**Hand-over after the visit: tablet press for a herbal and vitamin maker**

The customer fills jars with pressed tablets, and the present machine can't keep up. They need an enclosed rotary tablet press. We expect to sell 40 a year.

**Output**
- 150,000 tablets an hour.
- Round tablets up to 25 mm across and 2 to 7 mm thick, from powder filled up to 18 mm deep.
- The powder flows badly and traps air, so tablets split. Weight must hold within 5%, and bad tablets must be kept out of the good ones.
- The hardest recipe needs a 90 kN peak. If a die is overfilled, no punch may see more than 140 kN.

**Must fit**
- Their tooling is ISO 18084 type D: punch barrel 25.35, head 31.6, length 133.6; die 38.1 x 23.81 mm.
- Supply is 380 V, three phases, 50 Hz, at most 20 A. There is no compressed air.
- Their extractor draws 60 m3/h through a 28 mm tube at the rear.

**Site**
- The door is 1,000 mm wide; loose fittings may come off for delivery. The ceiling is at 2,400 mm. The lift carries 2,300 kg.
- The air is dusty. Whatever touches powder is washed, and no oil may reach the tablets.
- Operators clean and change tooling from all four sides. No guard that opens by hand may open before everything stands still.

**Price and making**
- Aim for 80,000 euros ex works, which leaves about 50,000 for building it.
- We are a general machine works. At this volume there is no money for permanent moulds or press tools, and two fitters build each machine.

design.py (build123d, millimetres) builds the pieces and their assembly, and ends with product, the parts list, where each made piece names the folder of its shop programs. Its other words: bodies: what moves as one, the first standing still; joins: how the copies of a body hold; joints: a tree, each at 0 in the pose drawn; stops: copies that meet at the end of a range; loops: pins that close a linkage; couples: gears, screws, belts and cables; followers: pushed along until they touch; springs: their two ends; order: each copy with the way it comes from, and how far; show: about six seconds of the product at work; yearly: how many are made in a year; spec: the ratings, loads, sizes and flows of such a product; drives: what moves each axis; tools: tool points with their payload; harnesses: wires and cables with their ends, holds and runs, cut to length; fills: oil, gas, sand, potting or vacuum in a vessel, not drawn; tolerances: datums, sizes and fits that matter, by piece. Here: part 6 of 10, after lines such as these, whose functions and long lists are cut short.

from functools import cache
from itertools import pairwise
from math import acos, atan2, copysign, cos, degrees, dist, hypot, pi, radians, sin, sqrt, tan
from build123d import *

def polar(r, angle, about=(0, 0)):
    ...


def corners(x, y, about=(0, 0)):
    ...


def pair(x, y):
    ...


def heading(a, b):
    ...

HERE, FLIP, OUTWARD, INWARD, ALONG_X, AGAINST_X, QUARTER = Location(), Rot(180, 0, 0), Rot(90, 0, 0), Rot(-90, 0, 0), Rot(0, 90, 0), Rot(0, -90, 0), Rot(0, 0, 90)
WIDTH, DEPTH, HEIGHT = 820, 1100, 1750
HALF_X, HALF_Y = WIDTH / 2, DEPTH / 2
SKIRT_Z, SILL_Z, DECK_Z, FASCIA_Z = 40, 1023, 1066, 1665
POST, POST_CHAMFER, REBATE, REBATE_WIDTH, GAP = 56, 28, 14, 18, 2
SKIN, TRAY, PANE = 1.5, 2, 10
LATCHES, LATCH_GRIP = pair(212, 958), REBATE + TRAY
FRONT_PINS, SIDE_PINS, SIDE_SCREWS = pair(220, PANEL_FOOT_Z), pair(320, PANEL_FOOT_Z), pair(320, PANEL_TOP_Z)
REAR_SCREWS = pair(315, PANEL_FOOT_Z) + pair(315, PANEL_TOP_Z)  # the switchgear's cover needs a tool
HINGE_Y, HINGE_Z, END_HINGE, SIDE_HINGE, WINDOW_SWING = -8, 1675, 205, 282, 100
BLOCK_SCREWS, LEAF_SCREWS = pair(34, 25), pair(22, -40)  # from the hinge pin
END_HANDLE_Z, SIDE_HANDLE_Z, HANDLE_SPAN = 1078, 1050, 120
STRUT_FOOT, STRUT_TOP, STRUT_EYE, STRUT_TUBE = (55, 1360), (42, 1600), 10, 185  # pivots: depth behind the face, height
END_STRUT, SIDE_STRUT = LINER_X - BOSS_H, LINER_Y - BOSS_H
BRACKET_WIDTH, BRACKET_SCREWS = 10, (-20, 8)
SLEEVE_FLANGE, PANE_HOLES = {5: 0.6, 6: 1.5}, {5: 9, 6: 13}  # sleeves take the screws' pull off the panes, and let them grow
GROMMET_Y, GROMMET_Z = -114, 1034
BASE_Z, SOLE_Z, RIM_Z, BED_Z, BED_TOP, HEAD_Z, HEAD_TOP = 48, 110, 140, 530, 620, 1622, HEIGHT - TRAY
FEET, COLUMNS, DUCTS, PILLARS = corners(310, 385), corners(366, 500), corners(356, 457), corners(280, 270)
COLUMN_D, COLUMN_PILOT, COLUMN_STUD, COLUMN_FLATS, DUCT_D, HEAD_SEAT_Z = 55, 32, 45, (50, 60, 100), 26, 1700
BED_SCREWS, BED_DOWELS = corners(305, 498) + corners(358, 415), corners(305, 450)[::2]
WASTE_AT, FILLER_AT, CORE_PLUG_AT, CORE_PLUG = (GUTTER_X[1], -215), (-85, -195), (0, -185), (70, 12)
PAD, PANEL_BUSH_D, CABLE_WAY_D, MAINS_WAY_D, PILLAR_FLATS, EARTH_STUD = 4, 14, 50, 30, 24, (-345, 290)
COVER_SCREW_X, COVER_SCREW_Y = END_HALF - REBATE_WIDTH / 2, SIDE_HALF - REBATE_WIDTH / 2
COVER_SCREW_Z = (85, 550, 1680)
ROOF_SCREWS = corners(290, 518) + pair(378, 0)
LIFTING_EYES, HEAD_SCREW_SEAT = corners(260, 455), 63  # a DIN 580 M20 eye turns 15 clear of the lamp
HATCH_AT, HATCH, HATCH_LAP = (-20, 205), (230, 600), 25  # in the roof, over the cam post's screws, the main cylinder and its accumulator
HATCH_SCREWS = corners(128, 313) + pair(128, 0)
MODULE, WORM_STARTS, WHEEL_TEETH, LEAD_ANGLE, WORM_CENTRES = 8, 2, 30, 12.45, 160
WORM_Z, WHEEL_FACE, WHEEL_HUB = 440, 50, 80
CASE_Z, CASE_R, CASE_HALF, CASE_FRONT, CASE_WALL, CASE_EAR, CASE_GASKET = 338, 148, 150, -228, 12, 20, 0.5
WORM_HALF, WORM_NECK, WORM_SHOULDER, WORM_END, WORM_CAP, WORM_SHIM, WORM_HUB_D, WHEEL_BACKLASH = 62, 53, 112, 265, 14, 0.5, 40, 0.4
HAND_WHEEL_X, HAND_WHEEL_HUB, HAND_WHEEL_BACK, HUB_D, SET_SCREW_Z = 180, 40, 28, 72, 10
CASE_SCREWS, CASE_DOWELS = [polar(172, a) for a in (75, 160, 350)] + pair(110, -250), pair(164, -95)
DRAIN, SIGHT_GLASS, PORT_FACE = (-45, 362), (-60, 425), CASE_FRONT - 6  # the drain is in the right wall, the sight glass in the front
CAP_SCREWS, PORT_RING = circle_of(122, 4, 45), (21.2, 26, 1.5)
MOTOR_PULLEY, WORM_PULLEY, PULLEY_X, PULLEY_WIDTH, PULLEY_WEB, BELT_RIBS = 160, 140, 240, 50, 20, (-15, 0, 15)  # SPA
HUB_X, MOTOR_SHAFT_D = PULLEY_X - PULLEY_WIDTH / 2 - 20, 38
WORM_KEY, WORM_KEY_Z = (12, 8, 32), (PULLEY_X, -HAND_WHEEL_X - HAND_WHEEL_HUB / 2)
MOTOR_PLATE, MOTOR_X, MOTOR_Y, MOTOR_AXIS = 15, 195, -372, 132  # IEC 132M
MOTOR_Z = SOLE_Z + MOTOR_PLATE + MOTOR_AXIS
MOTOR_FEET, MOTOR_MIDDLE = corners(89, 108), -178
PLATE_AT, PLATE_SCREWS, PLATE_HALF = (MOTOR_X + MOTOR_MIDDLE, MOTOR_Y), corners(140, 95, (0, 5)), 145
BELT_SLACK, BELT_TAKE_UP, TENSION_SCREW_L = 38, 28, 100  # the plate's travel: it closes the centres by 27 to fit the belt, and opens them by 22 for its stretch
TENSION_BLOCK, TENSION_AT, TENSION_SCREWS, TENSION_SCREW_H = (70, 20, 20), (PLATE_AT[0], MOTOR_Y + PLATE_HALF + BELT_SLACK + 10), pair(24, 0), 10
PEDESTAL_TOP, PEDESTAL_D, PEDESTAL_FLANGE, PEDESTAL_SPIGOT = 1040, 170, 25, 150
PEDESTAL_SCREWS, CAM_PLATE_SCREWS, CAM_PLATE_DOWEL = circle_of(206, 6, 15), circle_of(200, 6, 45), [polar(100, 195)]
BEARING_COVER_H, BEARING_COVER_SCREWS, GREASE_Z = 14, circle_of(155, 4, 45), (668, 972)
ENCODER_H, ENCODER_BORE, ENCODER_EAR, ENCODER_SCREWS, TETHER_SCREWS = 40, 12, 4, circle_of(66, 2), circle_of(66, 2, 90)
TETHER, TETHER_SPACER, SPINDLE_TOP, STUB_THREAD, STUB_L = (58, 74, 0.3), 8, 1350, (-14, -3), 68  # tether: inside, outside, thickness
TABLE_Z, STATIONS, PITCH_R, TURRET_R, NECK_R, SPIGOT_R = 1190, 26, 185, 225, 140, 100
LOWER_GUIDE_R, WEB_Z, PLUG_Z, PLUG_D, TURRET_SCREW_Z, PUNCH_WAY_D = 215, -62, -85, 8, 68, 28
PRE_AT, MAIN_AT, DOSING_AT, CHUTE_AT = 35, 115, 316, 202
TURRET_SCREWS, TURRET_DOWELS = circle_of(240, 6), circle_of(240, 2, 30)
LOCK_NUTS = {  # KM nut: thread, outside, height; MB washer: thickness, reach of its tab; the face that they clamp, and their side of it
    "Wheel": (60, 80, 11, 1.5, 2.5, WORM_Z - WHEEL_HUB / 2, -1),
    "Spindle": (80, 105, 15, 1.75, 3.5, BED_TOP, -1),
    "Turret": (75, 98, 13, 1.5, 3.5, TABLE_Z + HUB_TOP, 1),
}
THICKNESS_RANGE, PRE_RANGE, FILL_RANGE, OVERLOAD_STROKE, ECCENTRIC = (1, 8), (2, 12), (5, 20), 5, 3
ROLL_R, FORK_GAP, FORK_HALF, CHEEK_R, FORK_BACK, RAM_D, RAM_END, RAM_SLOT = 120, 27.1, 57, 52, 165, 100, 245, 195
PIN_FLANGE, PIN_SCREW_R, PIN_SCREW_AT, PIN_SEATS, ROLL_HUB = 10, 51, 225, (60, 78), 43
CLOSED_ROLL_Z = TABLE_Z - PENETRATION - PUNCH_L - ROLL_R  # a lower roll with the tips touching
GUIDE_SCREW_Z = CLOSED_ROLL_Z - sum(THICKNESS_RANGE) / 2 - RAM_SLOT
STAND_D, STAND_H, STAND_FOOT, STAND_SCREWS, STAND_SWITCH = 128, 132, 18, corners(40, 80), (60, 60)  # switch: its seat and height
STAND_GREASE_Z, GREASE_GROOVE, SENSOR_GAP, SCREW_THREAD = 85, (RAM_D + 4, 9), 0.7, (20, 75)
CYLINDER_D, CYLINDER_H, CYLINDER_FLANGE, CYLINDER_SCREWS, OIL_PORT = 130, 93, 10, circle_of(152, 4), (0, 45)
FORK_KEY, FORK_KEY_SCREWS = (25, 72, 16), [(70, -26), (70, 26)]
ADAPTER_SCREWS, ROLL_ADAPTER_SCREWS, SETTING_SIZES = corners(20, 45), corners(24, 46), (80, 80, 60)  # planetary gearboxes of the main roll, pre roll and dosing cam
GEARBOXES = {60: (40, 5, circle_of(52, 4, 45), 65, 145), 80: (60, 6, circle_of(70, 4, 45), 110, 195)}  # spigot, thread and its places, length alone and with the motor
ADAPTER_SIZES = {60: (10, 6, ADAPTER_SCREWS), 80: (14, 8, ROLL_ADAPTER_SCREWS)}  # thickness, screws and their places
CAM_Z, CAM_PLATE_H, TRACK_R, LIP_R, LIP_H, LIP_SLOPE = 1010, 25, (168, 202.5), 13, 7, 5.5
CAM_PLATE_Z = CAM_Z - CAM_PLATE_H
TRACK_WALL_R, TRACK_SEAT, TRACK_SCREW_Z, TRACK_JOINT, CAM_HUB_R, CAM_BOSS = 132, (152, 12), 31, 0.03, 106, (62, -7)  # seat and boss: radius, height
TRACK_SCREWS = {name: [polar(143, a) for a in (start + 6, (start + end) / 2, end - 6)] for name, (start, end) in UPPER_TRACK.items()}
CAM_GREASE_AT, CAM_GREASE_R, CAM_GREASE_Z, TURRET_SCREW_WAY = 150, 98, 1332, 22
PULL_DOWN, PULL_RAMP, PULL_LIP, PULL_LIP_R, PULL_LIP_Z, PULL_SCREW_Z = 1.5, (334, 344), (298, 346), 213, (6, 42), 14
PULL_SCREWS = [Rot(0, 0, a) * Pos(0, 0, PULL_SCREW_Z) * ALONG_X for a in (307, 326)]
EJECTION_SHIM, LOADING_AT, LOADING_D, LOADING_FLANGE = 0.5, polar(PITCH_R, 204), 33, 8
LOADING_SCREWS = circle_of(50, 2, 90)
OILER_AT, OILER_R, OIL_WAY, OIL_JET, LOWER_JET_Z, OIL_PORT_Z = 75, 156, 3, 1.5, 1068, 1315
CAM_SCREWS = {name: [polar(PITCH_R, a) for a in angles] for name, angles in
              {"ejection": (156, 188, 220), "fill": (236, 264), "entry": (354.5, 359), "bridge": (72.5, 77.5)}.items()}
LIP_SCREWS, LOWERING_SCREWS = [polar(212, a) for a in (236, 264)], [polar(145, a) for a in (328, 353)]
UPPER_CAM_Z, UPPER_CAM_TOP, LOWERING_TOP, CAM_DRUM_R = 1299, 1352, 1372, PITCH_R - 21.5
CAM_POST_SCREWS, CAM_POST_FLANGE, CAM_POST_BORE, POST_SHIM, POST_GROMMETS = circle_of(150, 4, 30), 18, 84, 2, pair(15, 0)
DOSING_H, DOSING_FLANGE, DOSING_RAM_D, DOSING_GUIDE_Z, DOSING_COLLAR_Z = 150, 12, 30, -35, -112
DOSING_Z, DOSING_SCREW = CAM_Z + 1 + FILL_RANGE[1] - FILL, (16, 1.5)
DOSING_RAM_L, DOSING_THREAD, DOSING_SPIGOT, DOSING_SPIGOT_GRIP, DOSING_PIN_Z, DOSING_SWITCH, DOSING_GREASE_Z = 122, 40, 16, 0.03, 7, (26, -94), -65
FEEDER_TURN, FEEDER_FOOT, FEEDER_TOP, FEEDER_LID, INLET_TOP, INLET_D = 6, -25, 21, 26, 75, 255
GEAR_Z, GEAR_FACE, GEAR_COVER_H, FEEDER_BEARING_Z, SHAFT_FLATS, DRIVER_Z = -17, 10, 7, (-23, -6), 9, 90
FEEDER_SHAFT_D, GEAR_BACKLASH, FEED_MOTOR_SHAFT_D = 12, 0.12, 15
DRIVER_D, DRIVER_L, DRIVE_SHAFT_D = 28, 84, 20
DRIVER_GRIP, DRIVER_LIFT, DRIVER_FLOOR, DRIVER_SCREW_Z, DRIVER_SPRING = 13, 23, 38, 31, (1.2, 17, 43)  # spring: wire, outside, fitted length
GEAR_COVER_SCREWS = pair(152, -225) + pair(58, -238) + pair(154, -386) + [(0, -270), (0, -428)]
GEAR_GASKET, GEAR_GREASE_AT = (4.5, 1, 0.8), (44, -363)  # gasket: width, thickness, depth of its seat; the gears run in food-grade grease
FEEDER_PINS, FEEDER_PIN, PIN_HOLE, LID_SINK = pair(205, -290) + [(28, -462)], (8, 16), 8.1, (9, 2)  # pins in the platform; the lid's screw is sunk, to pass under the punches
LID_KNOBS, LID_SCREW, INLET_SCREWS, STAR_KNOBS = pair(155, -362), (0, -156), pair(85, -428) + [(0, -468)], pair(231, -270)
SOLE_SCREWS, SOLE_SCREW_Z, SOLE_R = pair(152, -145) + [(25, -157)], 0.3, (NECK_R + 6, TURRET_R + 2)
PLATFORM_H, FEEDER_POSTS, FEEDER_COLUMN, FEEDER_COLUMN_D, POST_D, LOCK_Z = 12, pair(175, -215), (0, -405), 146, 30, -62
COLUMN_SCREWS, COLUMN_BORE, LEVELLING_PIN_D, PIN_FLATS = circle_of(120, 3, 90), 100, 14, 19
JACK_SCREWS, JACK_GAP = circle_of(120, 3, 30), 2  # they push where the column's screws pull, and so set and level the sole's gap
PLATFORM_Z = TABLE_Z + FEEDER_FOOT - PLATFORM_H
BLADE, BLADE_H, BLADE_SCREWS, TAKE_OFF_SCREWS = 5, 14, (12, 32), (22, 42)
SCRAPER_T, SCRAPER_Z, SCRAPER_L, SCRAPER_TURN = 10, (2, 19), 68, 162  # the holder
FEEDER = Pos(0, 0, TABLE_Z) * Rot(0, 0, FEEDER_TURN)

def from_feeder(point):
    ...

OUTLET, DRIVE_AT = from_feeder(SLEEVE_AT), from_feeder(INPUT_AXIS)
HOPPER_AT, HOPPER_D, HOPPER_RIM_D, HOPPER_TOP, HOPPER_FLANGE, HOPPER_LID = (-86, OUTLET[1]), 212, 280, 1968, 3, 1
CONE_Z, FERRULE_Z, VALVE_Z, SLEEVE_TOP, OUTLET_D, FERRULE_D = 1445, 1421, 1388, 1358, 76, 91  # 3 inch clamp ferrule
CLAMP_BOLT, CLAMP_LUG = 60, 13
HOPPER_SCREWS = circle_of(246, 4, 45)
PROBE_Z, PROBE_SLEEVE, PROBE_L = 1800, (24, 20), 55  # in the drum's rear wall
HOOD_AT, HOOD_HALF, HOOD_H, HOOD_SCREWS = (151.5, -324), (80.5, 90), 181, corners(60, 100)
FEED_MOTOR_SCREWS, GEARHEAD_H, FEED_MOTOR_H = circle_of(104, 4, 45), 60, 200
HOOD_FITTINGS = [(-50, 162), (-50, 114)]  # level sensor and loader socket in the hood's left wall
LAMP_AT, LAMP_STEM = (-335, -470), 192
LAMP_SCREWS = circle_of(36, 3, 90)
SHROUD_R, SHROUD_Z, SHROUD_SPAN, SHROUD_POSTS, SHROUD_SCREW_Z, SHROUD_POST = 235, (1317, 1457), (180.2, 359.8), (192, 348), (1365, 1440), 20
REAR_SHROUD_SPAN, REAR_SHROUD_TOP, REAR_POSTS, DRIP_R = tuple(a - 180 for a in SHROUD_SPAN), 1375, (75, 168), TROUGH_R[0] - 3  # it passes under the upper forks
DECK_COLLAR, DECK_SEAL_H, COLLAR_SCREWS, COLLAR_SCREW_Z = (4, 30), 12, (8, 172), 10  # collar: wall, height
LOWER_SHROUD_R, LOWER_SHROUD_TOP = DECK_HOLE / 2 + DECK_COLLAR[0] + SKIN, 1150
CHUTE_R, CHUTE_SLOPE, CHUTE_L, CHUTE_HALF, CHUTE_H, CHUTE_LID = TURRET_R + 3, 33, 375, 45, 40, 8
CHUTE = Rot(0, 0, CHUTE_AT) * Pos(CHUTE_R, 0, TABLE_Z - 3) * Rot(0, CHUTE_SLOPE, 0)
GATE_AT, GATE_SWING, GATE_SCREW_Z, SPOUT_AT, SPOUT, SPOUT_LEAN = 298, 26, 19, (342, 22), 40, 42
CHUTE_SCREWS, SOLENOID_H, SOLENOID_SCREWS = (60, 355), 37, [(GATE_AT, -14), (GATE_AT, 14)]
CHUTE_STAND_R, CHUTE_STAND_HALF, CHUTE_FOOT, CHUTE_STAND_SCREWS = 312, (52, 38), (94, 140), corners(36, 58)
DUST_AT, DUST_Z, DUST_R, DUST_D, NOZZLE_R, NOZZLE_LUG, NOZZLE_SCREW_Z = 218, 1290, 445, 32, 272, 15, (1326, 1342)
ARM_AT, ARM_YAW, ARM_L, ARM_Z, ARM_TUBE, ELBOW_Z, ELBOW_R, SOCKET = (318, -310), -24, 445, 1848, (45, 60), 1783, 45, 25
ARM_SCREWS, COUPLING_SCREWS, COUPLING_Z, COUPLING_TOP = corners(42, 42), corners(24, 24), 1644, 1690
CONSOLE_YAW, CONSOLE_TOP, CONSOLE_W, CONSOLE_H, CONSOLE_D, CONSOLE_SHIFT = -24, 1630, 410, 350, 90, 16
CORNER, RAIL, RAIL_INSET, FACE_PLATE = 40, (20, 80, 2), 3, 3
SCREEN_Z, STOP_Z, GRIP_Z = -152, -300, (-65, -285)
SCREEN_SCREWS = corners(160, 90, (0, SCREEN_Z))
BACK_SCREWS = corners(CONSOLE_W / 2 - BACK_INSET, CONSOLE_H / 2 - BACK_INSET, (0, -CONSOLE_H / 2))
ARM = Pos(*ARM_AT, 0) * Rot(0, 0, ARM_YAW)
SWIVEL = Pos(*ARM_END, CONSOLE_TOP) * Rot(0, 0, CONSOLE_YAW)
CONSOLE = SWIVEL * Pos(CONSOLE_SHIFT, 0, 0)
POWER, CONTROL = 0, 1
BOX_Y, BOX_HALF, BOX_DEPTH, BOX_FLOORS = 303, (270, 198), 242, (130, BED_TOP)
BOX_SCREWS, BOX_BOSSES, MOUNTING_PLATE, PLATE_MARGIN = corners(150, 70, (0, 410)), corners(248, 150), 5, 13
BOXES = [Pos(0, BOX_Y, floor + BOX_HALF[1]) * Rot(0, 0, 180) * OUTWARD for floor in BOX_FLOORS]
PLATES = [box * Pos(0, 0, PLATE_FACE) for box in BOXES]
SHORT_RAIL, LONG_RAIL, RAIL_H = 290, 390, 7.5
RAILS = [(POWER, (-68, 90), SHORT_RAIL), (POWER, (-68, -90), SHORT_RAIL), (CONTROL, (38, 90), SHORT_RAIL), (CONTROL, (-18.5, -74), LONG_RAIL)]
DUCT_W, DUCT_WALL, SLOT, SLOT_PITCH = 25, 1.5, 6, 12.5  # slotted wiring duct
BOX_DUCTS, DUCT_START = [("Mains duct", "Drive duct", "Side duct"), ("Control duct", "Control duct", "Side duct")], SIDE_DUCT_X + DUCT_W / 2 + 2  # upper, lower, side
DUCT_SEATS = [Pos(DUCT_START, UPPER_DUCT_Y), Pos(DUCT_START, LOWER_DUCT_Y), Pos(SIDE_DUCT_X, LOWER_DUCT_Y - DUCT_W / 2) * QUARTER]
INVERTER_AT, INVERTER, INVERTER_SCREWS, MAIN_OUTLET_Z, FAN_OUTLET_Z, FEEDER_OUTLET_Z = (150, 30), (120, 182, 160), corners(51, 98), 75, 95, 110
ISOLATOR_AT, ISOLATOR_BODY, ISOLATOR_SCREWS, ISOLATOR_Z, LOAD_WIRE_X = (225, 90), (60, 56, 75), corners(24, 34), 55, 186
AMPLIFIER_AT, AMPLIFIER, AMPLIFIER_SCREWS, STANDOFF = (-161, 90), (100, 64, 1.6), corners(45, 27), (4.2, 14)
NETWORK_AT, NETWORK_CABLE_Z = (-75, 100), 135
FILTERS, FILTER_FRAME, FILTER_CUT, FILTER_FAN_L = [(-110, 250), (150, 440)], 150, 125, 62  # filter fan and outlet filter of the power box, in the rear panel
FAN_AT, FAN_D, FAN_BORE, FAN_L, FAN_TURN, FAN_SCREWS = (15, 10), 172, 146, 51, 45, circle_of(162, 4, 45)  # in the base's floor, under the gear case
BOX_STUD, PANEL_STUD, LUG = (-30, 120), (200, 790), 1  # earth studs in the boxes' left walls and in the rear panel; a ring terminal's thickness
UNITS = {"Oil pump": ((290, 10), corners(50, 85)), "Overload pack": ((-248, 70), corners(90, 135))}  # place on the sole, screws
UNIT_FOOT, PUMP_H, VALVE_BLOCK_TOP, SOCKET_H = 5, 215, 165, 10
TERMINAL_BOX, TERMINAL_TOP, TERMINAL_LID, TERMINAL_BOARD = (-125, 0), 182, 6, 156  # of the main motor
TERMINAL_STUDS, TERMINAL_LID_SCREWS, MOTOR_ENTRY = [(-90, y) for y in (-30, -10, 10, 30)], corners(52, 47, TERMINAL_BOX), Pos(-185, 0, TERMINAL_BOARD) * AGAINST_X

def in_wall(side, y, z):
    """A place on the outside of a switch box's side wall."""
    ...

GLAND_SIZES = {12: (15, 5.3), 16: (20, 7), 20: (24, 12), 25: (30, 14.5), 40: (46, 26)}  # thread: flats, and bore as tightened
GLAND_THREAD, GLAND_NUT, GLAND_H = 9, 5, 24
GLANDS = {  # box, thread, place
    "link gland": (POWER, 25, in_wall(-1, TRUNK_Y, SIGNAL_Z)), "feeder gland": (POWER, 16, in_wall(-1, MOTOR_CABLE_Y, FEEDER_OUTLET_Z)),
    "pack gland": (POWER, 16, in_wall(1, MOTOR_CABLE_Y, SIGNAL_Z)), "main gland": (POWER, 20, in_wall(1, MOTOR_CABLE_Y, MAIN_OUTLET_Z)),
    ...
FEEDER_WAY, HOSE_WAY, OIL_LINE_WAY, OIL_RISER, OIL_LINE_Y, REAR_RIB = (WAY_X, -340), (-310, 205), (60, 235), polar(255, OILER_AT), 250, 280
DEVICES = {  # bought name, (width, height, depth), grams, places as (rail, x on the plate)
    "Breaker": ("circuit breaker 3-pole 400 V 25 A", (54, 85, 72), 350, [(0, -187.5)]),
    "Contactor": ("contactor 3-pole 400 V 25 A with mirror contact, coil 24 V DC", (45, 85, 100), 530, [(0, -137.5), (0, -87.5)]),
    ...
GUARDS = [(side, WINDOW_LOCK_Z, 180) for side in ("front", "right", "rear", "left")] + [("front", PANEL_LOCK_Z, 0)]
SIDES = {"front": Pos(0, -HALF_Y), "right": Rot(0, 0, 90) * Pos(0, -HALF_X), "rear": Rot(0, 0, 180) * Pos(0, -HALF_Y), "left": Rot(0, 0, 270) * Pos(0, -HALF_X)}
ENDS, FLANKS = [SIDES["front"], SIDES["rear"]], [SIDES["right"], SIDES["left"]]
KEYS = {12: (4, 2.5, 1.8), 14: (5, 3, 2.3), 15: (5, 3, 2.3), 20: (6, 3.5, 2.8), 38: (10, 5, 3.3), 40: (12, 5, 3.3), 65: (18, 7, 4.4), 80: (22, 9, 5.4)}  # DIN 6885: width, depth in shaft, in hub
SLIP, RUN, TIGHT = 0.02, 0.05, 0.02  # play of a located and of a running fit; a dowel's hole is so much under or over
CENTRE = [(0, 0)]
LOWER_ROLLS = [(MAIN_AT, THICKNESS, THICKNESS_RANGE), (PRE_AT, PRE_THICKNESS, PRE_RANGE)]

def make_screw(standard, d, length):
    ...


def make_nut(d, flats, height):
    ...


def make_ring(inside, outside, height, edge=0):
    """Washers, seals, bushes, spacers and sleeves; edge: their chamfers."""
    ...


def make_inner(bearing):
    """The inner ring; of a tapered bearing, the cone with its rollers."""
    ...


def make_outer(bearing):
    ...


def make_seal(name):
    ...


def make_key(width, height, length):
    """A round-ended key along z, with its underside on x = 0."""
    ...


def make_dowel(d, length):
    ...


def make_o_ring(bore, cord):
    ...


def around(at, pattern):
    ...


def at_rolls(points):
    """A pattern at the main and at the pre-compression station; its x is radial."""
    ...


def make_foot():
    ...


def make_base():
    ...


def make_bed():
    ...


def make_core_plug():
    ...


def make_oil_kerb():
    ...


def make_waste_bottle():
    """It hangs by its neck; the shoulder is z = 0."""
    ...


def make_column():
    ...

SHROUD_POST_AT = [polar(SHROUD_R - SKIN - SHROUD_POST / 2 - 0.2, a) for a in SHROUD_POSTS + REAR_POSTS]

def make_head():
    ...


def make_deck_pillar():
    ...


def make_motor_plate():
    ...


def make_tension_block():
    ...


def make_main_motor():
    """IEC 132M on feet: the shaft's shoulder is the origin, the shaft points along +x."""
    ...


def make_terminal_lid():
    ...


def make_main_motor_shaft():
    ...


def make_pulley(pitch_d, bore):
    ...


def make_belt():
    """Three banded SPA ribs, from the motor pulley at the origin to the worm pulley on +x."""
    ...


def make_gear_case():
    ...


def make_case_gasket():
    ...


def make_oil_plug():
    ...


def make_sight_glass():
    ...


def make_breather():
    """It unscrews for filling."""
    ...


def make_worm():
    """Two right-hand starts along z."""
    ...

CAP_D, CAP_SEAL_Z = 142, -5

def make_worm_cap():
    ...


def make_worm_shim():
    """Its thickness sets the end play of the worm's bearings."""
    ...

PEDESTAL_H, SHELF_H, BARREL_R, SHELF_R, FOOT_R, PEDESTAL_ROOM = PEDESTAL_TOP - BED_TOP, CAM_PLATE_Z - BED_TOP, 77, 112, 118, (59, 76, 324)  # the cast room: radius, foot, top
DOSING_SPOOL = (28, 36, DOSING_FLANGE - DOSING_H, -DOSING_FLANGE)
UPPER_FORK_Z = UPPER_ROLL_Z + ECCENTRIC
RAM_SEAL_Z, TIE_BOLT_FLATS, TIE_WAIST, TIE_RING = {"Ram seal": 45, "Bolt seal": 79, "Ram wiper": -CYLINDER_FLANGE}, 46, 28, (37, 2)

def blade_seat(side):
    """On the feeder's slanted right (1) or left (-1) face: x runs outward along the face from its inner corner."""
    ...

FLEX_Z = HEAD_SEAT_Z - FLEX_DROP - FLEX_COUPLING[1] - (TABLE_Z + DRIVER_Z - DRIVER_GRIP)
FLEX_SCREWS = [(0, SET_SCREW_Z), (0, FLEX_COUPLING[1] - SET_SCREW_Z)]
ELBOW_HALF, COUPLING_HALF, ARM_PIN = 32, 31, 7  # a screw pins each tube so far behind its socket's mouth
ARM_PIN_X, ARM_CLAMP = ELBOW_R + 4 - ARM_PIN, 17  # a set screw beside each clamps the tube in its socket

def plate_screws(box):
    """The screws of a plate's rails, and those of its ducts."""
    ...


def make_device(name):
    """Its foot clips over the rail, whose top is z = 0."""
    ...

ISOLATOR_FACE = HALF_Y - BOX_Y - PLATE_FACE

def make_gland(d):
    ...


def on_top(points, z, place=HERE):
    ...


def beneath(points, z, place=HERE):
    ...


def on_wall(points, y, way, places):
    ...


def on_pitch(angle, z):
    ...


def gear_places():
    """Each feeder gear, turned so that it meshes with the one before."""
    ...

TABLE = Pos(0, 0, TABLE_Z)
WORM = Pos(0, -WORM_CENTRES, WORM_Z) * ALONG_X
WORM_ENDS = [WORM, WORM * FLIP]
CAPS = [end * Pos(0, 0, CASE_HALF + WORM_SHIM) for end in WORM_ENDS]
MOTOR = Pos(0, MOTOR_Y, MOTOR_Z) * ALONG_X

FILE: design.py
BELT = Plane((PULLEY_X, MOTOR_Y, MOTOR_Z), (0, -WORM_CENTRES - MOTOR_Y, WORM_Z - MOTOR_Z), (1, 0, 0)).location
STANDS = [on_pitch(a, BED_TOP) for a in (MAIN_AT, PRE_AT)]
CYLINDERS = [on_pitch(a, HEAD_Z) for a in (MAIN_AT, PRE_AT)]
FORKS = [on_pitch(a, CLOSED_ROLL_Z - gap) for a, gap, _ in LOWER_ROLLS] + [on_pitch(a, UPPER_FORK_Z) * FLIP for a in (MAIN_AT, PRE_AT)]
ROLLS = [fork * Pos(0, 0, throw) * ALONG_X for fork, throw in zip(FORKS, (0, 0, ECCENTRIC, ECCENTRIC))]
DOSING = on_pitch(DOSING_AT, CAM_PLATE_Z)
ROLL_STANDS = [STANDS[0], STANDS[1] * Rot(0, 0, 180)]
SWITCH_SEATS = [stand * Pos(0, *STAND_SWITCH) * INWARD for stand in ROLL_STANDS] + [DOSING * Pos(DOSING_SWITCH[0], 0, DOSING_SWITCH[1]) * ALONG_X]
HOME_SWITCHES = [p * Pos(0, 0, ram / 2 + SENSOR_GAP - seat) for p, ram, (seat, _) in zip(SWITCH_SEATS, (RAM_D, RAM_D, DOSING_RAM_D), (STAND_SWITCH, STAND_SWITCH, DOSING_SWITCH))]
NIPPLES = ([Pos(0, -r, z) * OUTWARD for r, z in zip((BARREL_R, SHELF_R), GREASE_Z)] + [stand * Pos(0, -STAND_SWITCH[0], STAND_GREASE_Z) * OUTWARD for stand in ROLL_STANDS]
           + [DOSING * Pos(DOSING_SPOOL[0], 0, DOSING_GREASE_Z) * ALONG_X, Pos(*polar(CAM_GREASE_R, CAM_GREASE_AT), UPPER_CAM_TOP)])
TAB_WASHERS = {name: Pos(0, 0, face) * (HERE if side > 0 else FLIP) for name, (*_, face, side) in LOCK_NUTS.items()}
NUTS = {name: place * Pos(0, 0, LOCK_NUTS[name][3]) for name, place in TAB_WASHERS.items()}
OIL_PORTS = [Pos(CASE_HALF, *DRAIN) * ALONG_X, *on_wall([SIGHT_GLASS], PORT_FACE, OUTWARD, [HERE]), Pos(*FILLER_AT, BED_TOP)]
DRAIN_PORT, SIGHT_PORT, BREATHER_PORT = (port * Pos(0, 0, PORT_RING[2]) for port in OIL_PORTS)
TENSIONER = Pos(*TENSION_AT, SOLE_Z)
OILER = Rot(0, 0, OILER_AT) * Pos(OILER_R, 0, CAM_Z)
BANJO = Pos(*at_rolls([OIL_PORT])[0], HEAD_Z + CYLINDER_H)
ENCODER = Pos(0, 0, UPPER_CAM_TOP + TETHER_SPACER + TETHER[2])
MOTOR_WASHERS = on_top(MOTOR_FEET, SOLE_Z + MOTOR_PLATE + 16, Pos(*PLATE_AT))
PLATE_WASHERS = on_top(PLATE_SCREWS, SOLE_Z + MOTOR_PLATE, Pos(*PLATE_AT))
ADAPTERS = [on_pitch(MAIN_AT, BED_Z), on_pitch(PRE_AT, BED_Z), DOSING * Pos(0, 0, -DOSING_H)]
GEARBOX_FACES = [adapter * Pos(0, 0, -ADAPTER_SIZES[size][0]) for adapter, size in zip(ADAPTERS, SETTING_SIZES)]
SETTING_MOTORS = [face * Rot(0, 0, turn) for face, turn in zip(GEARBOX_FACES, (-90, 0, 0))]
WIPERS = [stand * Pos(0, 0, STAND_H) * FLIP for stand in STANDS] + [cylinder * Pos(0, 0, RAM_SEAL_Z["Ram wiper"]) for cylinder in CYLINDERS]
GEARS = gear_places()
INPUT_GEAR, INLET_GEAR = GEARS[2:4]
DRIVER = INPUT_GEAR * Pos(0, 0, DRIVER_Z - DRIVER_GRIP)
POSTS = [Pos(*from_feeder(at), CAM_Z) * Rot(0, 0, way) for at, way in zip(FEEDER_POSTS, (-100, -68))]
LOCKS = [post * Pos(LEVELLING_PIN_D / 2, 0, TABLE_Z + LOCK_Z - CAM_Z) * ALONG_X for post in POSTS]
FEED_MOTOR = Pos(*DRIVE_AT, HEAD_SEAT_Z)
SCRAPER = FEEDER * blade_seat(1)
VALVE = Pos(*OUTLET, VALVE_Z)
NOZZLE_STUDS = [Rot(0, 0, DUST_AT) * Pos(SHROUD_R, 0, z) * ALONG_X for z in NOZZLE_SCREW_Z]
SHROUD_HALVES = [Pos(0, 0, DECK_Z) * Rot(0, 0, turn) for turn in (180, 0)]  # front, rear
HOOD_WALL = [Pos(HOOD_AT[0] - HOOD_HALF[0], HOOD_AT[1] + y, HEIGHT + z) * AGAINST_X for y, z in HOOD_FITTINGS]
PROBE = Pos(HOPPER_AT[0], HOPPER_AT[1] + HOPPER_D / 2 - 3, PROBE_Z) * INWARD
GROMMET = Pos(REBATE - HALF_X, GROMMET_Y, GROMMET_Z) * ALONG_X
CHUTE_STAND = Rot(0, 0, CHUTE_AT) * Pos(CHUTE_STAND_R, 0, DECK_Z)
GATE = CHUTE * Pos(GATE_AT, 0, 1) * Rot(0, 0, -GATE_SWING)
CORNER_POSTS = [p * Rot(0, 0, 90 * k) for k, p in enumerate(on_top(corners(HALF_X, HALF_Y), SKIRT_Z))]
WINDOWS = [(place, END_HINGE, END_STRUT) if name in ("front", "rear") else (place, SIDE_HINGE, SIDE_STRUT) for name, place in SIDES.items()]
HINGES = [place * Pos(side * hinge, HINGE_Y, HINGE_Z) for place, hinge, _ in WINDOWS for side in (-1, 1)]
STRUTS = [(place * Pos(side * strut, 0), side) for place, _, strut in WINDOWS for side in (-1, 1)]
STRUT_LEAN = Rot(heading(STRUT_FOOT, STRUT_TOP) - 90, 0, 0)
STRUT_FEET, STRUT_TOPS = ([p * Pos(-side * STRUT_EYE / 2, *end) * STRUT_LEAN for p, side in STRUTS] for end in (STRUT_FOOT, STRUT_TOP))
PIVOTS = [p * Pos(0, *end) * Rot(0, -side * 90, 0) for end in (STRUT_FOOT, STRUT_TOP) for p, side in STRUTS]
BRACKETS = [p * Pos(side * BRACKET_WIDTH / 2, *STRUT_TOP) for p, side in STRUTS]
HANDLES = [place * Pos(0, 0, z) for place, z in zip(SIDES.values(), (END_HANDLE_Z, SIDE_HANDLE_Z) * 2)]
LATCH_PLACES = on_wall(LATCHES, 0, OUTWARD, ENDS[:1])
END_ELBOW = ARM * Pos(ARM_L, 0, ARM_Z) * Rot(0, 0, 180)
COUPLING = ARM * Pos(ARM_L, 0, COUPLING_Z)
CONSOLE_MIDDLE = CONSOLE * Pos(0, 0, -CONSOLE_H / 2)
RAIL_MIDDLE, CONSOLE_FACE = RAIL_INSET + RAIL[0] / 2, RAIL[1] / 2
STOP = CONSOLE * Pos(0, -CONSOLE_FACE, STOP_Z) * OUTWARD
MAIN_MOTOR_AT = Pos(MOTOR_X, MOTOR_Y, MOTOR_Z)
OIL_PUMP, OVERLOAD_PACK = (Pos(*at, SOLE_Z) for at, _ in UNITS.values())
ISOLATOR = PLATES[CONTROL] * Pos(*ISOLATOR_AT)
SEATS = {"Main inverter-1": PLATES[POWER] * Pos(*INVERTER_AT), "Isolator-1": ISOLATOR,
         **{f"{name}-{n}": PLATES[RAILS[rail][0]] * Pos(x, RAILS[rail][1][1]) for name, (*_, places) in DEVICES.items() for n, (rail, x) in enumerate(places, 1)}}
NETWORK_SOCKET = PLATES[CONTROL] * Pos(*NETWORK_AT, RAIL_H + DEVICES["Controller"][1][2] - 4)
BOARD = PLATES[CONTROL] * Pos(*AMPLIFIER_AT, STANDOFF[1] - MOUNTING_PLATE)
GLAND_PLACES = {name: (d, PLATES[box] * place) for name, (box, d, place) in GLANDS.items()} | {"motor gland": (20, MAIN_MOTOR_AT * MOTOR_ENTRY)}
EARTH_POINTS = [plate * in_wall(1, *BOX_STUD) * FLIP * Pos(0, 0, TRAY) for plate in PLATES] + on_wall([PANEL_STUD], SKIN, INWARD, ENDS[1:])
FAN = Pos(*FAN_AT, SOLE_Z) * Rot(0, 0, FAN_TURN)
FILTER_FAN, OUTLET_FILTER = on_wall(FILTERS, 0, INWARD, ENDS[1:])
LID_FACE = Pos(0, 0, ISOLATOR_FACE - SKIN) * FLIP  # the inside of the rear panel, from a mounting plate
GUARD_PLACES = [SIDES[side] * Pos(0, 0, z) for side, z, _ in GUARDS]
GUARD_LOCKS = [p * Pos(0, REBATE + TRAY) * INWARD * Rot(0, 0, turn) for p, (*_, turn) in zip(GUARD_PLACES, GUARDS)]

SCREWS = {  # standard, thread, length, places
    "Bed screw": ("ISO4762", 16, 80, on_top(BED_SCREWS, BED_Z + 50)),
    "Motor screw": ("ISO4017", 10, 30, [p * Pos(0, 0, 2) for p in MOTOR_WASHERS]),
    "Motor plate screw": ("ISO4017", 12, 35, [p * Pos(0, 0, 2.5) for p in PLATE_WASHERS]),
    "Tension screw": ("ISO4017", 10, TENSION_SCREW_L, [Pos(PLATE_AT[0], MOTOR_Y + PLATE_HALF + TENSION_SCREW_L, SOLE_Z + TENSION_SCREW_H) * INWARD]),
    "Tension block screw": ("ISO4762", 8, 35, on_top(TENSION_SCREWS, TENSION_BLOCK[2], TENSIONER)),
    "Unit screw": ("ISO4762", 8, 20, [p for at, pattern in UNITS.values() for p in on_top(pattern, SOLE_Z + UNIT_FOOT, Pos(*at))]),
    "Case screw": ("ISO4762", 12, 40, beneath(CASE_SCREWS, BED_Z - 20)),
    "Cap screw": ("ISO4762", 8, 30, [p for cap in CAPS for p in on_top(CAP_SCREWS, WORM_CAP, cap)]),
    "Hub set screw": ("ISO4026", 8, 16, [p * Pos(0, d / 2 + 16, hub + SET_SCREW_Z) * INWARD for p, d, hub in
                                         ((MOTOR, MOTOR_SHAFT_D, HUB_X), (WORM, WORM_HUB_D - SLIP, HUB_X), (WORM_ENDS[1], WORM_HUB_D - SLIP, HAND_WHEEL_X))]),
    "Bearing cover screw": ("ISO4762", 5, 25, on_top(BEARING_COVER_SCREWS, PEDESTAL_TOP + BEARING_COVER_H)),
    "Encoder screw": ("ISO4762", 3, 8, beneath(ENCODER_SCREWS, -TETHER[2], ENCODER)),
    "Tether screw": ("ISO4762", 3, 16, on_top(TETHER_SCREWS, 0, ENCODER)),
    "Encoder set screw": ("ISO4026", 4, 6, [ENCODER * Pos(0, (ENCODER_BORE - SLIP) / 2 + 6, ENCODER_H + 5) * INWARD]),
    "Loading plug screw": ("ISO4762", 6, 20, beneath(around(LOADING_AT, LOADING_SCREWS), CAM_PLATE_Z - LOADING_FLANGE)),
    "Sleeve screw": ("ISO4026", 4, 10, [DRIVER * Pos(DRIVER_D / 2 - 0.2, 0, DRIVER_SCREW_Z) * ALONG_X]),
    "Drive set screw": ("ISO4026", 5, 12, on_wall(FLEX_SCREWS, FEED_MOTOR_SHAFT_D / 2 + 12, INWARD, [DRIVER * Pos(0, 0, FLEX_Z)])),
    "Pedestal screw": ("ISO4762", 12, 45, on_top(PEDESTAL_SCREWS, BED_TOP + PEDESTAL_FLANGE)),
    "Stand screw": ("ISO4762", 12, 40, [p for stand in STANDS for p in on_top(STAND_SCREWS, STAND_FOOT, stand)]),
    "Guide screw": ("ISO4026", 12, 20, [stand * Pos(RAM_D / 2 + 14, 0, GUIDE_SCREW_Z - BED_TOP) * ALONG_X for stand in ROLL_STANDS]),
    "Fork key screw": ("ISO4762", 8, 25, [p for cylinder in CYLINDERS for p in beneath(FORK_KEY_SCREWS, -CYLINDER_FLANGE - FORK_KEY[2], cylinder)]),
    "Roll pin screw": ("ISO4762", 10, 25, [fork * Pos(FORK_HALF + PIN_FLANGE, *polar(PIN_SCREW_R, PIN_SCREW_AT)) * ALONG_X for fork in FORKS]),
    "Cylinder screw": ("ISO4762", 8, 25, [p for cylinder in CYLINDERS for p in beneath(CYLINDER_SCREWS, -CYLINDER_FLANGE, cylinder)]),
    "Gearhead screw": ("ISO4762", 5, 16, on_top(GEARBOXES[60][2], -5.5, ADAPTERS[2])),
    "Roll gearhead screw": ("ISO4762", 6, 20, [p for adapter in ADAPTERS[:2] for p in on_top(GEARBOXES[80][2], -6.5, adapter)]),
    "Adapter screw": ("ISO4762", 6, 20, beneath(ADAPTER_SCREWS, 0, GEARBOX_FACES[2])),
    "Roll adapter screw": ("ISO4762", 8, 30, [p for face in GEARBOX_FACES[:2] for p in beneath(ROLL_ADAPTER_SCREWS, 0, face)]),
    "Dosing housing screw": ("ISO4762", 6, 25, beneath(ADAPTER_SCREWS, -DOSING_FLANGE, DOSING)),
    "Dosing guide screw": ("ISO4026", 8, 16, [DOSING * Pos(DOSING_RAM_D / 2 + 11.5, 0, DOSING_GUIDE_Z) * ALONG_X]),
    "Cam plate screw": ("ISO4762", 10, 45, on_top(CAM_PLATE_SCREWS, CAM_Z)),
    "Cam screw": ("ISO4762", 8, 35, beneath(sum(CAM_SCREWS.values(), []), CAM_PLATE_Z)),
    "Lip screw": ("ISO4762", 8, 35, beneath(LIP_SCREWS, CAM_PLATE_Z)),
    "Underfill screw": ("ISO4762", 6, 20, [Pos(0, 0, DOSING_Z) * place * Pos(0, 0, PULL_LIP_R) for place in PULL_SCREWS]),
    "Turret screw": ("ISO4762", 12, 120, on_top(TURRET_SCREWS, TURRET_SCREW_Z, TABLE)),
    "Lowering cam screw": ("ISO4762", 8, 30, on_top(LOWERING_SCREWS, LOWERING_TOP)),
    "Track screw": ("ISO4762", 8, 30, on_top(sum(TRACK_SCREWS.values(), []), UPPER_CAM_Z + TRACK_SCREW_Z)),

    "Grease plug": ("ISO4026", 6, 6, [Rot(0, 0, CAM_GREASE_AT) * Pos(CAM_HUB_R, 0, CAM_GREASE_Z) * ALONG_X, *beneath([GEAR_GREASE_AT], FEEDER_FOOT + 0.5, FEEDER)]),
    "Cam post screw": ("ISO4762", 12, 40, on_top(CAM_POST_SCREWS, UPPER_CAM_TOP + CAM_POST_FLANGE)),
    "Head screw": ("ISO4762", 12, 80, on_top(CAM_POST_SCREWS, HEAD_Z + HEAD_SCREW_SEAT)),
    "Post screw": ("ISO4762", 10, 45, beneath([from_feeder(p) for p in FEEDER_POSTS], CAM_PLATE_Z)),
    "Feeder column screw": ("ISO4762", 8, 35, beneath(COLUMN_SCREWS, CAM_PLATE_Z - TABLE_Z, FEEDER * Pos(*FEEDER_COLUMN))),
    "Platform screw": ("ISO7380", 8, 20, on_top(COLUMN_SCREWS, FEEDER_FOOT - 5, FEEDER * Pos(*FEEDER_COLUMN))),
    "Jack screw": ("ISO4026", 8, 10, on_top(JACK_SCREWS, PLATFORM_Z - JACK_GAP + 10 - TABLE_Z, FEEDER * Pos(*FEEDER_COLUMN))),
    "Sole screw": ("ISO10642", 4, 10, beneath(SOLE_SCREWS, SOLE_SCREW_Z, FEEDER)),
    "Levelling lock screw": ("ISO4762", 8, 20, [LOCKS[0] * Pos(0, 0, 20)]),
    "Gear cover screw": ("ISO10642", 5, 16, beneath(GEAR_COVER_SCREWS, FEEDER_FOOT, FEEDER)),
    "Feeder lid screw": ("ISO7380", 4, 12, on_top([LID_SCREW], FEEDER_LID - LID_SINK[1], FEEDER)),
    "Inlet screw": ("ISO4762", 6, 60, on_top(INLET_SCREWS, INLET_TOP - 7, FEEDER)),
    "Blade screw": ("ISO7380", 4, 12, on_wall([(x, BLADE_H / 2) for x in TAKE_OFF_SCREWS], -BLADE, OUTWARD, [FEEDER * blade_seat(-1)])),
    "Scraper screw": ("ISO7380", 4, 16, on_wall([(x, BLADE_H / 2) for x in BLADE_SCREWS], SCRAPER_T, INWARD, [SCRAPER])),
    "Feeder motor screw": ("ISO4762", 6, 70, on_top(FEED_MOTOR_SCREWS, GEARHEAD_H, FEED_MOTOR)),
    "Clamp screw": ("ISO4762", 6, 25, on_wall(pair(CLAMP_BOLT, FERRULE_Z), -CLAMP_LUG, OUTWARD, [Pos(*OUTLET)])),
    "Chute lid screw": ("ISO7380", 4, 12, [CHUTE * Pos(x, side * CHUTE_HALF, CHUTE_H - CHUTE_LID / 2) * Rot(-side * 90, 0, 0) for side in (-1, 1) for x in CHUTE_SCREWS]),
    "Solenoid screw": ("ISO4762", 4, 45, on_top(SOLENOID_SCREWS, CHUTE_H + SOLENOID_H, CHUTE)),
    "Gate set screw": ("ISO4026", 3, 3, [GATE * Pos(6, 0, GATE_SCREW_Z) * ALONG_X]),
    "Chute stand screw": ("ISO7380", 6, 16, on_top(CHUTE_STAND_SCREWS, TRAY, CHUTE_STAND)),
    "Deck screw": ("ISO7380", 8, 20, on_top(PILLARS, DECK_Z)),
    "Ceiling screw": ("ISO7380", 6, 16, beneath(ROOF_SCREWS, HEAD_Z - SKIN)),
    "Shroud post screw": ("ISO4762", 12, 80, on_top(SHROUD_POST_AT, HEAD_Z + HEAD_SCREW_SEAT)),
    "Shroud screw": ("ISO4762", 6, 12, [Rot(0, 0, a) * Pos(SHROUD_R, 0, z) * ALONG_X for a in SHROUD_POSTS for z in SHROUD_SCREW_Z]),
    "Rear shroud screw": ("ISO4762", 6, 12, [Rot(0, 0, a) * Pos(SHROUD_R, 0, SHROUD_SCREW_Z[0]) * ALONG_X for a in REAR_POSTS]),
    "Lower shroud screw": ("ISO7380", 5, 6, [half * Rot(0, 0, a) * Pos(LOWER_SHROUD_R, 0, COLLAR_SCREW_Z) * ALONG_X for half in SHROUD_HALVES for a in COLLAR_SCREWS]),
    "Cover screw": ("ISO7380", 5, 10, [p for x, sides in ((COVER_SCREW_X, ENDS), (COVER_SCREW_Y, FLANKS)) for z in COVER_SCREW_Z for p in on_wall(pair(x, z), REBATE, OUTWARD, sides)]),
    "Roof screw": ("ISO7380", 6, 16, on_top(ROOF_SCREWS, HEIGHT)),
    "Hatch screw": ("ISO7380", 6, 16, on_top(HATCH_SCREWS, HEIGHT + TRAY, Pos(*HATCH_AT))),
    "Hopper screw": ("ISO7380", 6, 16, on_top(HOPPER_SCREWS, HEIGHT + HOPPER_FLANGE, Pos(*HOPPER_AT))),
    "Lamp screw": ("ISO4762", 4, 12, beneath(LAMP_SCREWS, HEAD_TOP, Pos(*LAMP_AT))),
    "Hood screw": ("ISO7380", 6, 16, on_top(HOOD_SCREWS, HEIGHT + SKIN, Pos(*HOOD_AT))),
    "Side panel screw": ("ISO7380", 6, 25, on_wall(SIDE_SCREWS, 0, OUTWARD, FLANKS)),
    "Rear panel screw": ("ISO7380", 6, 25, on_wall(REAR_SCREWS, 0, OUTWARD, ENDS[1:])),
    "Latch screw": ("ISO7380", 6, 10, [p * Pos(0, 0, -LATCH_GRIP - 4) * FLIP for p in LATCH_PLACES]),
    "Hinge block screw": ("ISO7380", 6, 10, on_wall(BLOCK_SCREWS, TRAY - HINGE_Y, INWARD, HINGES)),
    "Hinge leaf screw": ("ISO10642", 6, 20, on_wall(LEAF_SCREWS, PANE + SLEEVE_FLANGE[6] - HINGE_Y, INWARD, HINGES)),
    "Handle screw": ("ISO10642", 6, 25, on_wall(pair(HANDLE_SPAN / 2, 0), PANE + SLEEVE_FLANGE[6], INWARD, HANDLES)),
    "Bracket screw": ("ISO7380", 5, 20, on_wall([(0, z) for z in BRACKET_SCREWS], -STRUT_TOP[0] - SLEEVE_FLANGE[5], OUTWARD, BRACKETS)),
    "Actuator screw": ("ISO7380", 5, 20, on_wall(CENTRE, -SLEEVE_FLANGE[5], OUTWARD, GUARD_PLACES[:-1])),
    "Arm foot screw": ("ISO4762", 8, 25, on_top(ARM_SCREWS, HEIGHT + 10, Pos(*ARM_AT))),
    "Arm screw": ("ISO7380", 8, 20, on_wall([(ARM_PIN_X, ARM_Z), (ARM_L - ARM_PIN_X, ARM_Z), (ARM_L, ELBOW_Z + ARM_PIN)], ELBOW_HALF, INWARD, [ARM])
                  + on_wall([(ARM_L, COUPLING_TOP - ARM_PIN)], COUPLING_HALF, INWARD, [ARM])),
    "Arm set screw": ("ISO4026", 8, 10, on_wall([(ARM_PIN_X, ARM_Z + ARM_CLAMP), (ARM_L - ARM_PIN_X, ARM_Z + ARM_CLAMP), (ARM_L + ARM_CLAMP, ELBOW_Z + ARM_PIN),
                                                 (ARM_L + ARM_CLAMP, COUPLING_TOP - ARM_PIN)], ARM_TUBE[0] / 2 + 10, INWARD, [ARM])),
    "Coupling screw": ("ISO4762", 6, 12, beneath(COUPLING_SCREWS, -RAIL_INSET - RAIL[2], SWIVEL)),
    "Grip screw": ("ISO4762", 6, 12, [CONSOLE * Pos(RAIL_INSET + RAIL[2] - CONSOLE_W / 2, 0, z) * ALONG_X for z in GRIP_Z]),
    "Touch panel screw": ("ISO7380", 4, 8, on_wall(SCREEN_SCREWS, FACE_PLATE - CONSOLE_FACE, INWARD, [CONSOLE])),
    "Console screw": ("ISO7380", 4, 12, on_wall(BACK_SCREWS, -CONSOLE_FACE, OUTWARD, [CONSOLE]) + on_wall(BACK_SCREWS, CONSOLE_FACE, INWARD, [CONSOLE])),
    "Box screw": ("ISO4017", 8, 16, [p for floor in BOX_FLOORS for p in on_top(BOX_SCREWS, floor + TRAY)]),
    "Mounting plate screw": ("ISO4762", 6, 12, [p for plate in PLATES for p in on_top(BOX_BOSSES, 0, plate)]),
    "Board screw": ("ISO4762", 3, 8, on_top(AMPLIFIER_SCREWS, AMPLIFIER[2], BOARD)),
    "Fan screw": ("ISO4762", 4, 12, on_top(FAN_SCREWS, UNIT_FOOT, FAN)),
    "Rail screw": ("ISO7380", 5, 6, [p for box, plate in enumerate(PLATES) for p in on_top(plate_screws(box)[0], 1, plate)]),
    "Duct screw": ("ISO7380", 5, 10, [p for box, plate in enumerate(PLATES) for p in on_top(plate_screws(box)[1], DUCT_WALL, plate)]),
    "Switchgear screw": ("ISO4762", 5, 16, on_top(INVERTER_SCREWS, UNIT_FOOT, SEATS["Main inverter-1"]) + on_top(ISOLATOR_SCREWS, UNIT_FOOT, ISOLATOR)),
    "Terminal lid screw": ("ISO4762", 5, 16, on_top(TERMINAL_LID_SCREWS, TERMINAL_TOP + TERMINAL_LID, MAIN_MOTOR_AT)),
    "Earth screw": ("ISO4762", 8, 20, on_top([EARTH_STUD], SOLE_Z + LUG)),
}
SHARED_SCREWS = {  # one line of the parts list, and the sets that take this screw
    "Button screw M6x16": ("Roof screw", "Hatch screw", "Hopper screw", "Hood screw", "Ceiling screw", "Chute stand screw"),
    "Bracket screw": ("Bracket screw", "Actuator screw"),
    "Button screw M6x25": ("Rear panel screw", "Side panel screw"),
    "Socket screw M12x80": ("Head screw", "Shroud post screw"),
    "Socket screw M12x40": ("Case screw", "Stand screw", "Cam post screw"),
    "Socket screw M10x45": ("Cam plate screw", "Post screw"),
    "Socket screw M8x35": ("Cam screw", "Lip screw", "Tension block screw", "Feeder column screw"),
    "Socket screw M8x30": ("Cap screw", "Lowering cam screw", "Track screw", "Roll adapter screw"),
    "Socket screw M8x25": ("Cylinder screw", "Arm foot screw", "Fork key screw"),
    "Socket screw M8x20": ("Unit screw", "Earth screw", "Levelling lock screw"),
    "Socket screw M6x25": ("Dosing housing screw", "Clamp screw"),
    "Socket screw M6x20": ("Adapter screw", "Loading plug screw", "Underfill screw", "Roll gearhead screw"),
    "Socket screw M6x12": ("Shroud screw", "Rear shroud screw", "Coupling screw", "Grip screw", "Mounting plate screw"),
    "Socket screw M5x16": ("Gearhead screw", "Switchgear screw", "Terminal lid screw"),
    "Socket screw M4x12": ("Fan screw", "Lamp screw"),
    "Socket screw M3x8": ("Board screw", "Encoder screw"),
    "Button screw M8x20": ("Arm screw", "Platform screw", "Deck screw"),
    "Button screw M6x10": ("Hinge block screw", "Latch screw"),
    "Button screw M5x10": ("Cover screw", "Duct screw"),
    "Button screw M5x6": ("Rail screw", "Lower shroud screw"),
    "Button screw M4x12": ("Console screw", "Blade screw", "Chute lid screw", "Feeder lid screw"),
    "Set screw M8x16": ("Hub set screw", "Dosing guide screw"),
    "Set screw M8x10": ("Arm set screw", "Jack screw"),
}
COUNTED_ON = {name: (piece, sum(len(SCREWS[before][3]) for before in sets[:k])) for piece, sets in SHARED_SCREWS.items() for k, name in enumerate(sets)}


def screws(piece):
    return [place * make_screw(*SCREWS[name][:3]) for name in SHARED_SCREWS.get(piece, [piece]) for place in SCREWS[name][3]]


def devices(name):
    return [seat * Pos(0, 0, RAIL_H) * make_device(name) for copy, seat in SEATS.items() if copy.startswith(f"{name}-")]


def ducts(kind, make):
    return [plate * place * make(name) for plate, names in zip(PLATES, BOX_DUCTS) for name, place in zip(names, DUCT_SEATS) if name == kind]


def glands(size):
    return [place * make_gland(d) for d, place in GLAND_PLACES.values() if d == size]


def gland_nuts(size):
    return [PLATES[box] * place * Pos(0, 0, -TRAY) * FLIP * make_nut(d, GLAND_SIZES[d][0], GLAND_NUT) for box, d, place in GLANDS.values() if d == size]


if __name__ == "__main__":
    feeder_bearings = [gear * Pos(0, 0, z) for gear in GEARS for z in FEEDER_BEARING_Z]
    bosses = ([p * FLIP for p in PIVOTS[:len(STRUTS)]] + on_wall(REAR_SCREWS[2:], REBATE + TRAY, INWARD, ENDS[1:])
              + on_wall(SIDE_SCREWS, REBATE + TRAY, INWARD, FLANKS) + [p for box in BOXES for p in on_top(BOX_BOSSES, TRAY, box)]
              + beneath(CHUTE_STAND_SCREWS, -TRAY, CHUTE_STAND))
    panel_pins = on_wall(FRONT_PINS, SKIN, INWARD, ENDS[:1]) + on_wall(SIDE_PINS, SKIN, INWARD, FLANKS)
    shaft_foot, gear_level = Pos(0, 0, FEEDER_BEARING_Z[0]), Pos(0, 0, GEAR_Z)
    assembly = Compound(children=[
        Pos(0, 0, BASE_Z) * make_base(),  # Base-1
        *[p * make_foot() for p in on_top(FEET, 0)],  # Levelling foot
        *[p * make_nut(20, 30, 10) for p in beneath(FEET, BASE_Z)],  # Foot nut
        Pos(0, 0, BED_Z) * make_bed(),  # Bed-1
        *[p * make_dowel(12, 60) for p in on_top(BED_DOWELS, BED_Z - 25)],  # Bed dowel
        Pos(*CORE_PLUG_AT, BED_TOP) * make_core_plug(),  # Core plug-1
        Pos(*OIL_LINE_WAY, BED_TOP) * make_oil_kerb(),  # Oil kerb-1
        Pos(*WASTE_AT, BED_Z) * FLIP * make_waste_bottle(),  # Waste bottle-1
        *[p * make_column() for p in on_top(COLUMNS, BED_TOP)],  # Column
        Pos(0, 0, HEAD_Z) * make_head(),  # Head-1
        *[p * make_ring(31, 56, 4) for p in on_top(COLUMNS, HEAD_SEAT_Z)],  # Column washer
        *[p * make_nut(30, 46, 25.6) for p in on_top(COLUMNS, HEAD_SEAT_Z + 4)],  # Column nut
        *[p * make_deck_pillar() for p in on_top(PILLARS, BED_TOP)],  # Deck pillar

        Pos(*PLATE_AT, SOLE_Z) * make_motor_plate(),  # Motor plate-1
        *[p * make_ring(13, 24, 2.5) for p in PLATE_WASHERS],  # Plate washer
        *[p * make_ring(10.5, 20, 2) for p in MOTOR_WASHERS],  # Foot washer
        TENSIONER * make_tension_block(),  # Tension block-1
        TENSIONER * Pos(0, TENSION_BLOCK[1] / 2, TENSION_SCREW_H) * INWARD * make_nut(10, 16, 5),  # Tension nut-1
        MAIN_MOTOR_AT * make_main_motor(),  # Main motor-1
        MAIN_MOTOR_AT * Pos(0, 0, TERMINAL_TOP) * make_terminal_lid(),  # Terminal lid-1
        *[p * make_nut(5, 8, 4.7) for p in on_top(TERMINAL_STUDS, TERMINAL_BOARD + LUG, MAIN_MOTOR_AT)],  # Terminal nut
        MOTOR * Pos(0, 0, MOTOR_X) * make_main_motor_shaft(),  # Main motor shaft-1
        MOTOR * Pos(14, 0, PULLEY_X) * make_key(10, 8, 50),  # Motor key-1
        MOTOR * Pos(0, 0, PULLEY_X) * make_pulley(MOTOR_PULLEY, MOTOR_SHAFT_D),  # Motor pulley-1
        WORM * Pos(0, 0, PULLEY_X) * make_pulley(WORM_PULLEY, WORM_HUB_D),  # Worm pulley-1
        BELT * make_belt(),  # Belt-1
        Pos(0, 0, CASE_Z) * make_gear_case(),  # Gear case-1
        Pos(0, 0, BED_Z - CASE_GASKET) * make_case_gasket(),  # Case gasket-1
        *[p * make_dowel(10, 40) for p in on_top(CASE_DOWELS, BED_Z - CASE_EAR) + on_top(CAM_PLATE_DOWEL, CAM_PLATE_Z - 20)],  # Dowel 10x40
        *[p * make_ring(*PORT_RING) for p in OIL_PORTS],  # Port washer
        DRAIN_PORT * make_oil_plug(),  # Oil plug-1
        SIGHT_PORT * make_sight_glass(),  # Oil sight-1
        BREATHER_PORT * make_breather(),  # Breather-1
        WORM * make_worm(),  # Worm-1
        *[p * Pos(0, 0, WORM_SHOULDER) * make_inner("Worm bearing") for p in WORM_ENDS],  # Worm bearing inner
        *[p * Pos(0, 0, WORM_SHOULDER) * make_outer("Worm bearing") for p in WORM_ENDS],  # Worm bearing outer
        *[p * make_worm_cap() for p in CAPS],  # Worm cap
        *[p * make_worm_shim() for p in CAPS],  # Worm shim
        *[p * Pos(0, 0, CAP_SEAL_Z) * make_o_ring(96, 2.5) for p in CAPS],  # Cap seal
        *[p * Pos(0, 0, WORM_CAP) * FLIP * make_seal("Worm seal") for p in CAPS],  # Worm seal
        *[WORM * Pos(WORM_HUB_D / 2 - KEYS[WORM_HUB_D][1], 0, z) * make_key(*WORM_KEY) for z in WORM_KEY_Z],  # Worm key
